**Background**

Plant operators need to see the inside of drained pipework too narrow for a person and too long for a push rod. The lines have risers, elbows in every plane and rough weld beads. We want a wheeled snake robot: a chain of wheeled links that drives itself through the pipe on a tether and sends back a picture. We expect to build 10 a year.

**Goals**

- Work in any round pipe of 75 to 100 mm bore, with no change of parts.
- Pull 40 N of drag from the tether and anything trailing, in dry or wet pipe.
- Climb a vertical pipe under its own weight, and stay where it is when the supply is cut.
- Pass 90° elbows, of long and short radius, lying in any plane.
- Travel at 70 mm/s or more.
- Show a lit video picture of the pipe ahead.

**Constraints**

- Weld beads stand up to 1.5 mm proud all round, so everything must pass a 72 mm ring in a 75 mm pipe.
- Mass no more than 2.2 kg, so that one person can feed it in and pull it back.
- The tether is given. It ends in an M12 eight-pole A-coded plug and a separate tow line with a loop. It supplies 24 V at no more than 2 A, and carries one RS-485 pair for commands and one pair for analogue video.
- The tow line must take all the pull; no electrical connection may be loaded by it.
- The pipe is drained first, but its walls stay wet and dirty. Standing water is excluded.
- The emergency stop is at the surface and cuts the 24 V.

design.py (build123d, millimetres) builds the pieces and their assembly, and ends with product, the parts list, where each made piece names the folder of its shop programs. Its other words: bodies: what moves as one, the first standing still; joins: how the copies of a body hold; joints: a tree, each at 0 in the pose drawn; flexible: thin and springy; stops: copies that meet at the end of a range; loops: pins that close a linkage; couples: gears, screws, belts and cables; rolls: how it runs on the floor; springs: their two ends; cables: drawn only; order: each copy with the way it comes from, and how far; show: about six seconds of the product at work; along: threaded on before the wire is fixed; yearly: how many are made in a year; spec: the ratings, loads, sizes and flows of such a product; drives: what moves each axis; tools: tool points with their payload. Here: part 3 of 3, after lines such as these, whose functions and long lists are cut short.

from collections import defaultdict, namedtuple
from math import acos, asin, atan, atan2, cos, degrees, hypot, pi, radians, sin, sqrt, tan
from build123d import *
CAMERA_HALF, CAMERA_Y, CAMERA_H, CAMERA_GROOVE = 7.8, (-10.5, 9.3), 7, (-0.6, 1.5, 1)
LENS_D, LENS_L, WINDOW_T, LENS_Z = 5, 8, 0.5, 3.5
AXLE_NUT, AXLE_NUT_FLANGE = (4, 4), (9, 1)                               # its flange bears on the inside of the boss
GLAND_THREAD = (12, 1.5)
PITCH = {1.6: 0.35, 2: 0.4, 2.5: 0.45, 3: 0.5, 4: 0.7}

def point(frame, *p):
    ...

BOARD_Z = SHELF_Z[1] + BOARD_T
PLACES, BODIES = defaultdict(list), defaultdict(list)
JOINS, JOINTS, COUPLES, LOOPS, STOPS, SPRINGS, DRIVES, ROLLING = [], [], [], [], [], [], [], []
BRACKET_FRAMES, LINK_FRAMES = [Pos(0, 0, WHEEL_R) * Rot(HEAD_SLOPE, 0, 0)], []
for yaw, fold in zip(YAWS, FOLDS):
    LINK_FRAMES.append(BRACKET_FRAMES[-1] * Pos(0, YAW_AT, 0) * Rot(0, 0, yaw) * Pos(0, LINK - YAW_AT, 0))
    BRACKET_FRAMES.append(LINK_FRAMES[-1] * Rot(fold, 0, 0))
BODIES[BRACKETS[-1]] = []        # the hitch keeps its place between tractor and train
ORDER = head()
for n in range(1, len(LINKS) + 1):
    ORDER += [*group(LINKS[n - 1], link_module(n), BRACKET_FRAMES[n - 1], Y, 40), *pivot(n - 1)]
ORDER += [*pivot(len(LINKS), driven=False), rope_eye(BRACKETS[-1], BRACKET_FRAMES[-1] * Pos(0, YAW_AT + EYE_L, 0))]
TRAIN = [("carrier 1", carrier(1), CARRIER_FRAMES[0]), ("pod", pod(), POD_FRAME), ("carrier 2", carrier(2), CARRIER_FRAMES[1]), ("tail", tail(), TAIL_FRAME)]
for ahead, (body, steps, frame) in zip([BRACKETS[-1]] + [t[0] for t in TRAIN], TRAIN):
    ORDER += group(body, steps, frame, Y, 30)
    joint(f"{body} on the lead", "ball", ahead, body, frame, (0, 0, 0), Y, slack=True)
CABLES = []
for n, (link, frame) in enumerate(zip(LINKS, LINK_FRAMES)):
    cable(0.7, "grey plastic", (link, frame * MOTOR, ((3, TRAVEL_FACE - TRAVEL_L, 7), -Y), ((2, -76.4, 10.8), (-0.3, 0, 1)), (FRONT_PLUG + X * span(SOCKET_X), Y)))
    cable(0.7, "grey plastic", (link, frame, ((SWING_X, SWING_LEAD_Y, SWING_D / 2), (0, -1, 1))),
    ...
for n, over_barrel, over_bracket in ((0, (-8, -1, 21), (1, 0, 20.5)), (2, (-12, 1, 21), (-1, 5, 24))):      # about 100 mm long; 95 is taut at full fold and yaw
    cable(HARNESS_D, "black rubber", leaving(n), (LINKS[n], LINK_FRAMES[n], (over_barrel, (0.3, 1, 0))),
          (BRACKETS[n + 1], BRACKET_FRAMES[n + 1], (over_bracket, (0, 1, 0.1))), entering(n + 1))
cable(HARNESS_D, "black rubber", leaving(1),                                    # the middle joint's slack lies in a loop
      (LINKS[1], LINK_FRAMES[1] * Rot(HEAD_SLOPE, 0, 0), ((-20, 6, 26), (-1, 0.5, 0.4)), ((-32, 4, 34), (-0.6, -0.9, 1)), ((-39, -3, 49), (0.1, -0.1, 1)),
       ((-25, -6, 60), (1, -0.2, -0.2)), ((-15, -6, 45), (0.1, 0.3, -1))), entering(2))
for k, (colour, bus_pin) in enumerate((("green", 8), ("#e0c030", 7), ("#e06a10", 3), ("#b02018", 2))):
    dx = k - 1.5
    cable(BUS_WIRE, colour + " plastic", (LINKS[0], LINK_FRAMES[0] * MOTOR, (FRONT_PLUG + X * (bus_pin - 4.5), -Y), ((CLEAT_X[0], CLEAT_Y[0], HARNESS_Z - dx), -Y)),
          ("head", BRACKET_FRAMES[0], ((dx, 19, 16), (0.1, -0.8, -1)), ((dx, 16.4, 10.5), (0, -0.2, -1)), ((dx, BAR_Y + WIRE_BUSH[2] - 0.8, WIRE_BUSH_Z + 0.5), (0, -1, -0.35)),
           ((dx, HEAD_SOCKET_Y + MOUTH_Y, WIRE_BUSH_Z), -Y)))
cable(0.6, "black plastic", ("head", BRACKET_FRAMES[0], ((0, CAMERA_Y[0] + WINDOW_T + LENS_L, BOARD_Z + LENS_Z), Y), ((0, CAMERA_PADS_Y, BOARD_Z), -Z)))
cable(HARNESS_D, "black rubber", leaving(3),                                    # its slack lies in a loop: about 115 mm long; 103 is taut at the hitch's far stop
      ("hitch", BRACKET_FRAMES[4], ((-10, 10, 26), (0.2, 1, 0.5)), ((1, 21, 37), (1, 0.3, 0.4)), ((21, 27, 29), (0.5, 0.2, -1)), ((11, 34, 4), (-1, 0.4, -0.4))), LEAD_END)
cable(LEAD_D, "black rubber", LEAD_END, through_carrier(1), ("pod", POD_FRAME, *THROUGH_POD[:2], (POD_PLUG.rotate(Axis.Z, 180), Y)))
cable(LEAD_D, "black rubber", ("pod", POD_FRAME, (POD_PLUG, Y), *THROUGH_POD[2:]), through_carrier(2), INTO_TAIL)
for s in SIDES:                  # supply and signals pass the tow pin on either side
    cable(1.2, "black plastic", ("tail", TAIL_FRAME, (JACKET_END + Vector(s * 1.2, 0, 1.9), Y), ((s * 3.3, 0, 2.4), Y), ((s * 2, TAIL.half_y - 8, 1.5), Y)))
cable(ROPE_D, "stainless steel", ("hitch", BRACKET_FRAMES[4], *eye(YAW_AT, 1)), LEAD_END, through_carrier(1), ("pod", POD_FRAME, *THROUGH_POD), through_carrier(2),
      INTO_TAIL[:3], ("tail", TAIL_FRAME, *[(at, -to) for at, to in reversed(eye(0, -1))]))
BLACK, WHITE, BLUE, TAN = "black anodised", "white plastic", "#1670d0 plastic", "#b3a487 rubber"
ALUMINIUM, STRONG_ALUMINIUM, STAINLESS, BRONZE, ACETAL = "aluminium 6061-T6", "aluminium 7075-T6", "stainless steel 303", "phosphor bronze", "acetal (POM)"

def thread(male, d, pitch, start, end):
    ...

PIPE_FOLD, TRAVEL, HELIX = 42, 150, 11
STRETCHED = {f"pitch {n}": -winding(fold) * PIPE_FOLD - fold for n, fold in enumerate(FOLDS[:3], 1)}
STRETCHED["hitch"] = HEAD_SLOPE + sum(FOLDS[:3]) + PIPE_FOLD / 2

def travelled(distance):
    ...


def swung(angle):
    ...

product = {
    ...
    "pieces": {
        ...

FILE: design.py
        **{name: {"bought": "cable tie 1.8 wide", "material": "PA6", "finish": "black plastic", "grams": 0.05} for name in ("Harness tie", "Lead tie")},
        "Snap ring": {"bought": "round wire snap ring for a bore, DIN 7993 B 10", "material": "stainless spring steel 301", "grams": 0.1, "flexible": True},
        "Grommet": {"bought": "slit rubber grommet for an 11 mm hole, bore 5", "material": "rubber EPDM", "finish": "black rubber", "grams": 1},
        "Wire bush": {"bought": "slit rubber cable sleeve 4.4 x 6.5 x 5", "material": "rubber NBR", "finish": "black rubber", "grams": 0.05},
        "Gland": {"bought": "GLAND M12", "finish": "chrome"},
        "Tether socket": {"bought": "M12 8-pin panel connector, 30 V 2 A, rear thread M12x1.5", "material": "brass C360", "finish": "chrome", "grams": 12,
                          **thread(True, *GLAND_THREAD, [0, 0, 0], [0, 0, -8])},
        **{name: {"bought": f"ISO4762 {name.split()[-1]}", "finish": STAINLESS} for name in PLACES if name.startswith("Cap screw")},
        **{name: {"bought": f"ISO7380 {name.split()[-1]}", "finish": STAINLESS} for name in PLACES if name.startswith("Button screw")},
        "Set screw M2.5": {"bought": "ISO4026 M2.5x2.5"}, "Set screw M3": {"bought": "ISO4026 M3x12"},      # flat points; the M3 has a nylon tip
        "Barrel dowel": {"bought": "ISO2338 2x5"},
        "Tow pin": {"bought": "coiled spring pin ISO 8750, 4 x 28", "material": "stainless spring steel 301", "grams": 1.8},
        "Ferrule": {"bought": "oval crimp ferrule for 1 mm wire rope", "material": "copper", "grams": 0.2},
        "Mesh shim": {"bought": "shim washer 4 x 7 x 0.2", "material": "stainless steel 304", "grams": 0.04},
        "Play shim": {"bought": "shim washer 5 x 7 x 0.3", "material": "stainless steel 304", "grams": 0.04},
        "Wheel washer": {"bought": "large washer DIN 9021, 2.7 x 8 x 0.8", "material": "stainless steel 304", "grams": 0.3},
        "Wheel shim": {"bought": "shim washer 5 x 7 x 0.5", "material": "stainless steel 304", "grams": 0.07},
        "Washer M3": {"bought": "ISO7089 M3", "finish": STAINLESS},
        "Board washer": {"bought": "nylon spacer washer 2.2 x 5 x 0.5", "material": "PA6", "finish": WHITE, "grams": 0.01},
        "Insert M2": {"bought": "INSERT M2x3"}, "Insert M2.5": {"bought": "INSERT M2.5x4"},
        "Axle nut": {"bought": "round-base tee nut M3, flange 9", "material": "stainless steel 304", "grams": 0.6,
                     **thread(False, 3, PITCH[3], [0, 0, AXLE_NUT_FLANGE[1]], [0, 0, -AXLE_NUT[1]])},
    },
    "bodies": BODIES, "joins": JOINS, "joints": JOINTS, "stops": STOPS, "loops": LOOPS, "couples": COUPLES, "springs": SPRINGS, "drives": DRIVES,
    "rolls": {"along": [0, -1, 0], "wheels": ROLLING},
    "tools": [{"on": "Camera housing-1", "at": point(BRACKET_FRAMES[0], 0, CAMERA_Y[0], BOARD_Z + LENS_Z), "payload_kg": 0.02}],
    "cables": CABLES,
    "order": ORDER,
    "show": [{"light": True, "seconds": 0.3}, {"move": STRETCHED, "seconds": 1.2}, {"move": travelled(TRAVEL / 3), "seconds": 1},
             {"move": {**travelled(2 * TRAVEL / 3), **swung(HELIX)}, "seconds": 1.5}, {"move": {**travelled(TRAVEL), **swung(-HELIX)}, "seconds": 2}],
    "spec": {"grams": 1900,
             "volts": 24, "watts": 38, "loads": [{"on": "Pivot pin-5", "newtons": 40, "way": [0, 1, 0]}]},      # the train's and the tether's drag
}
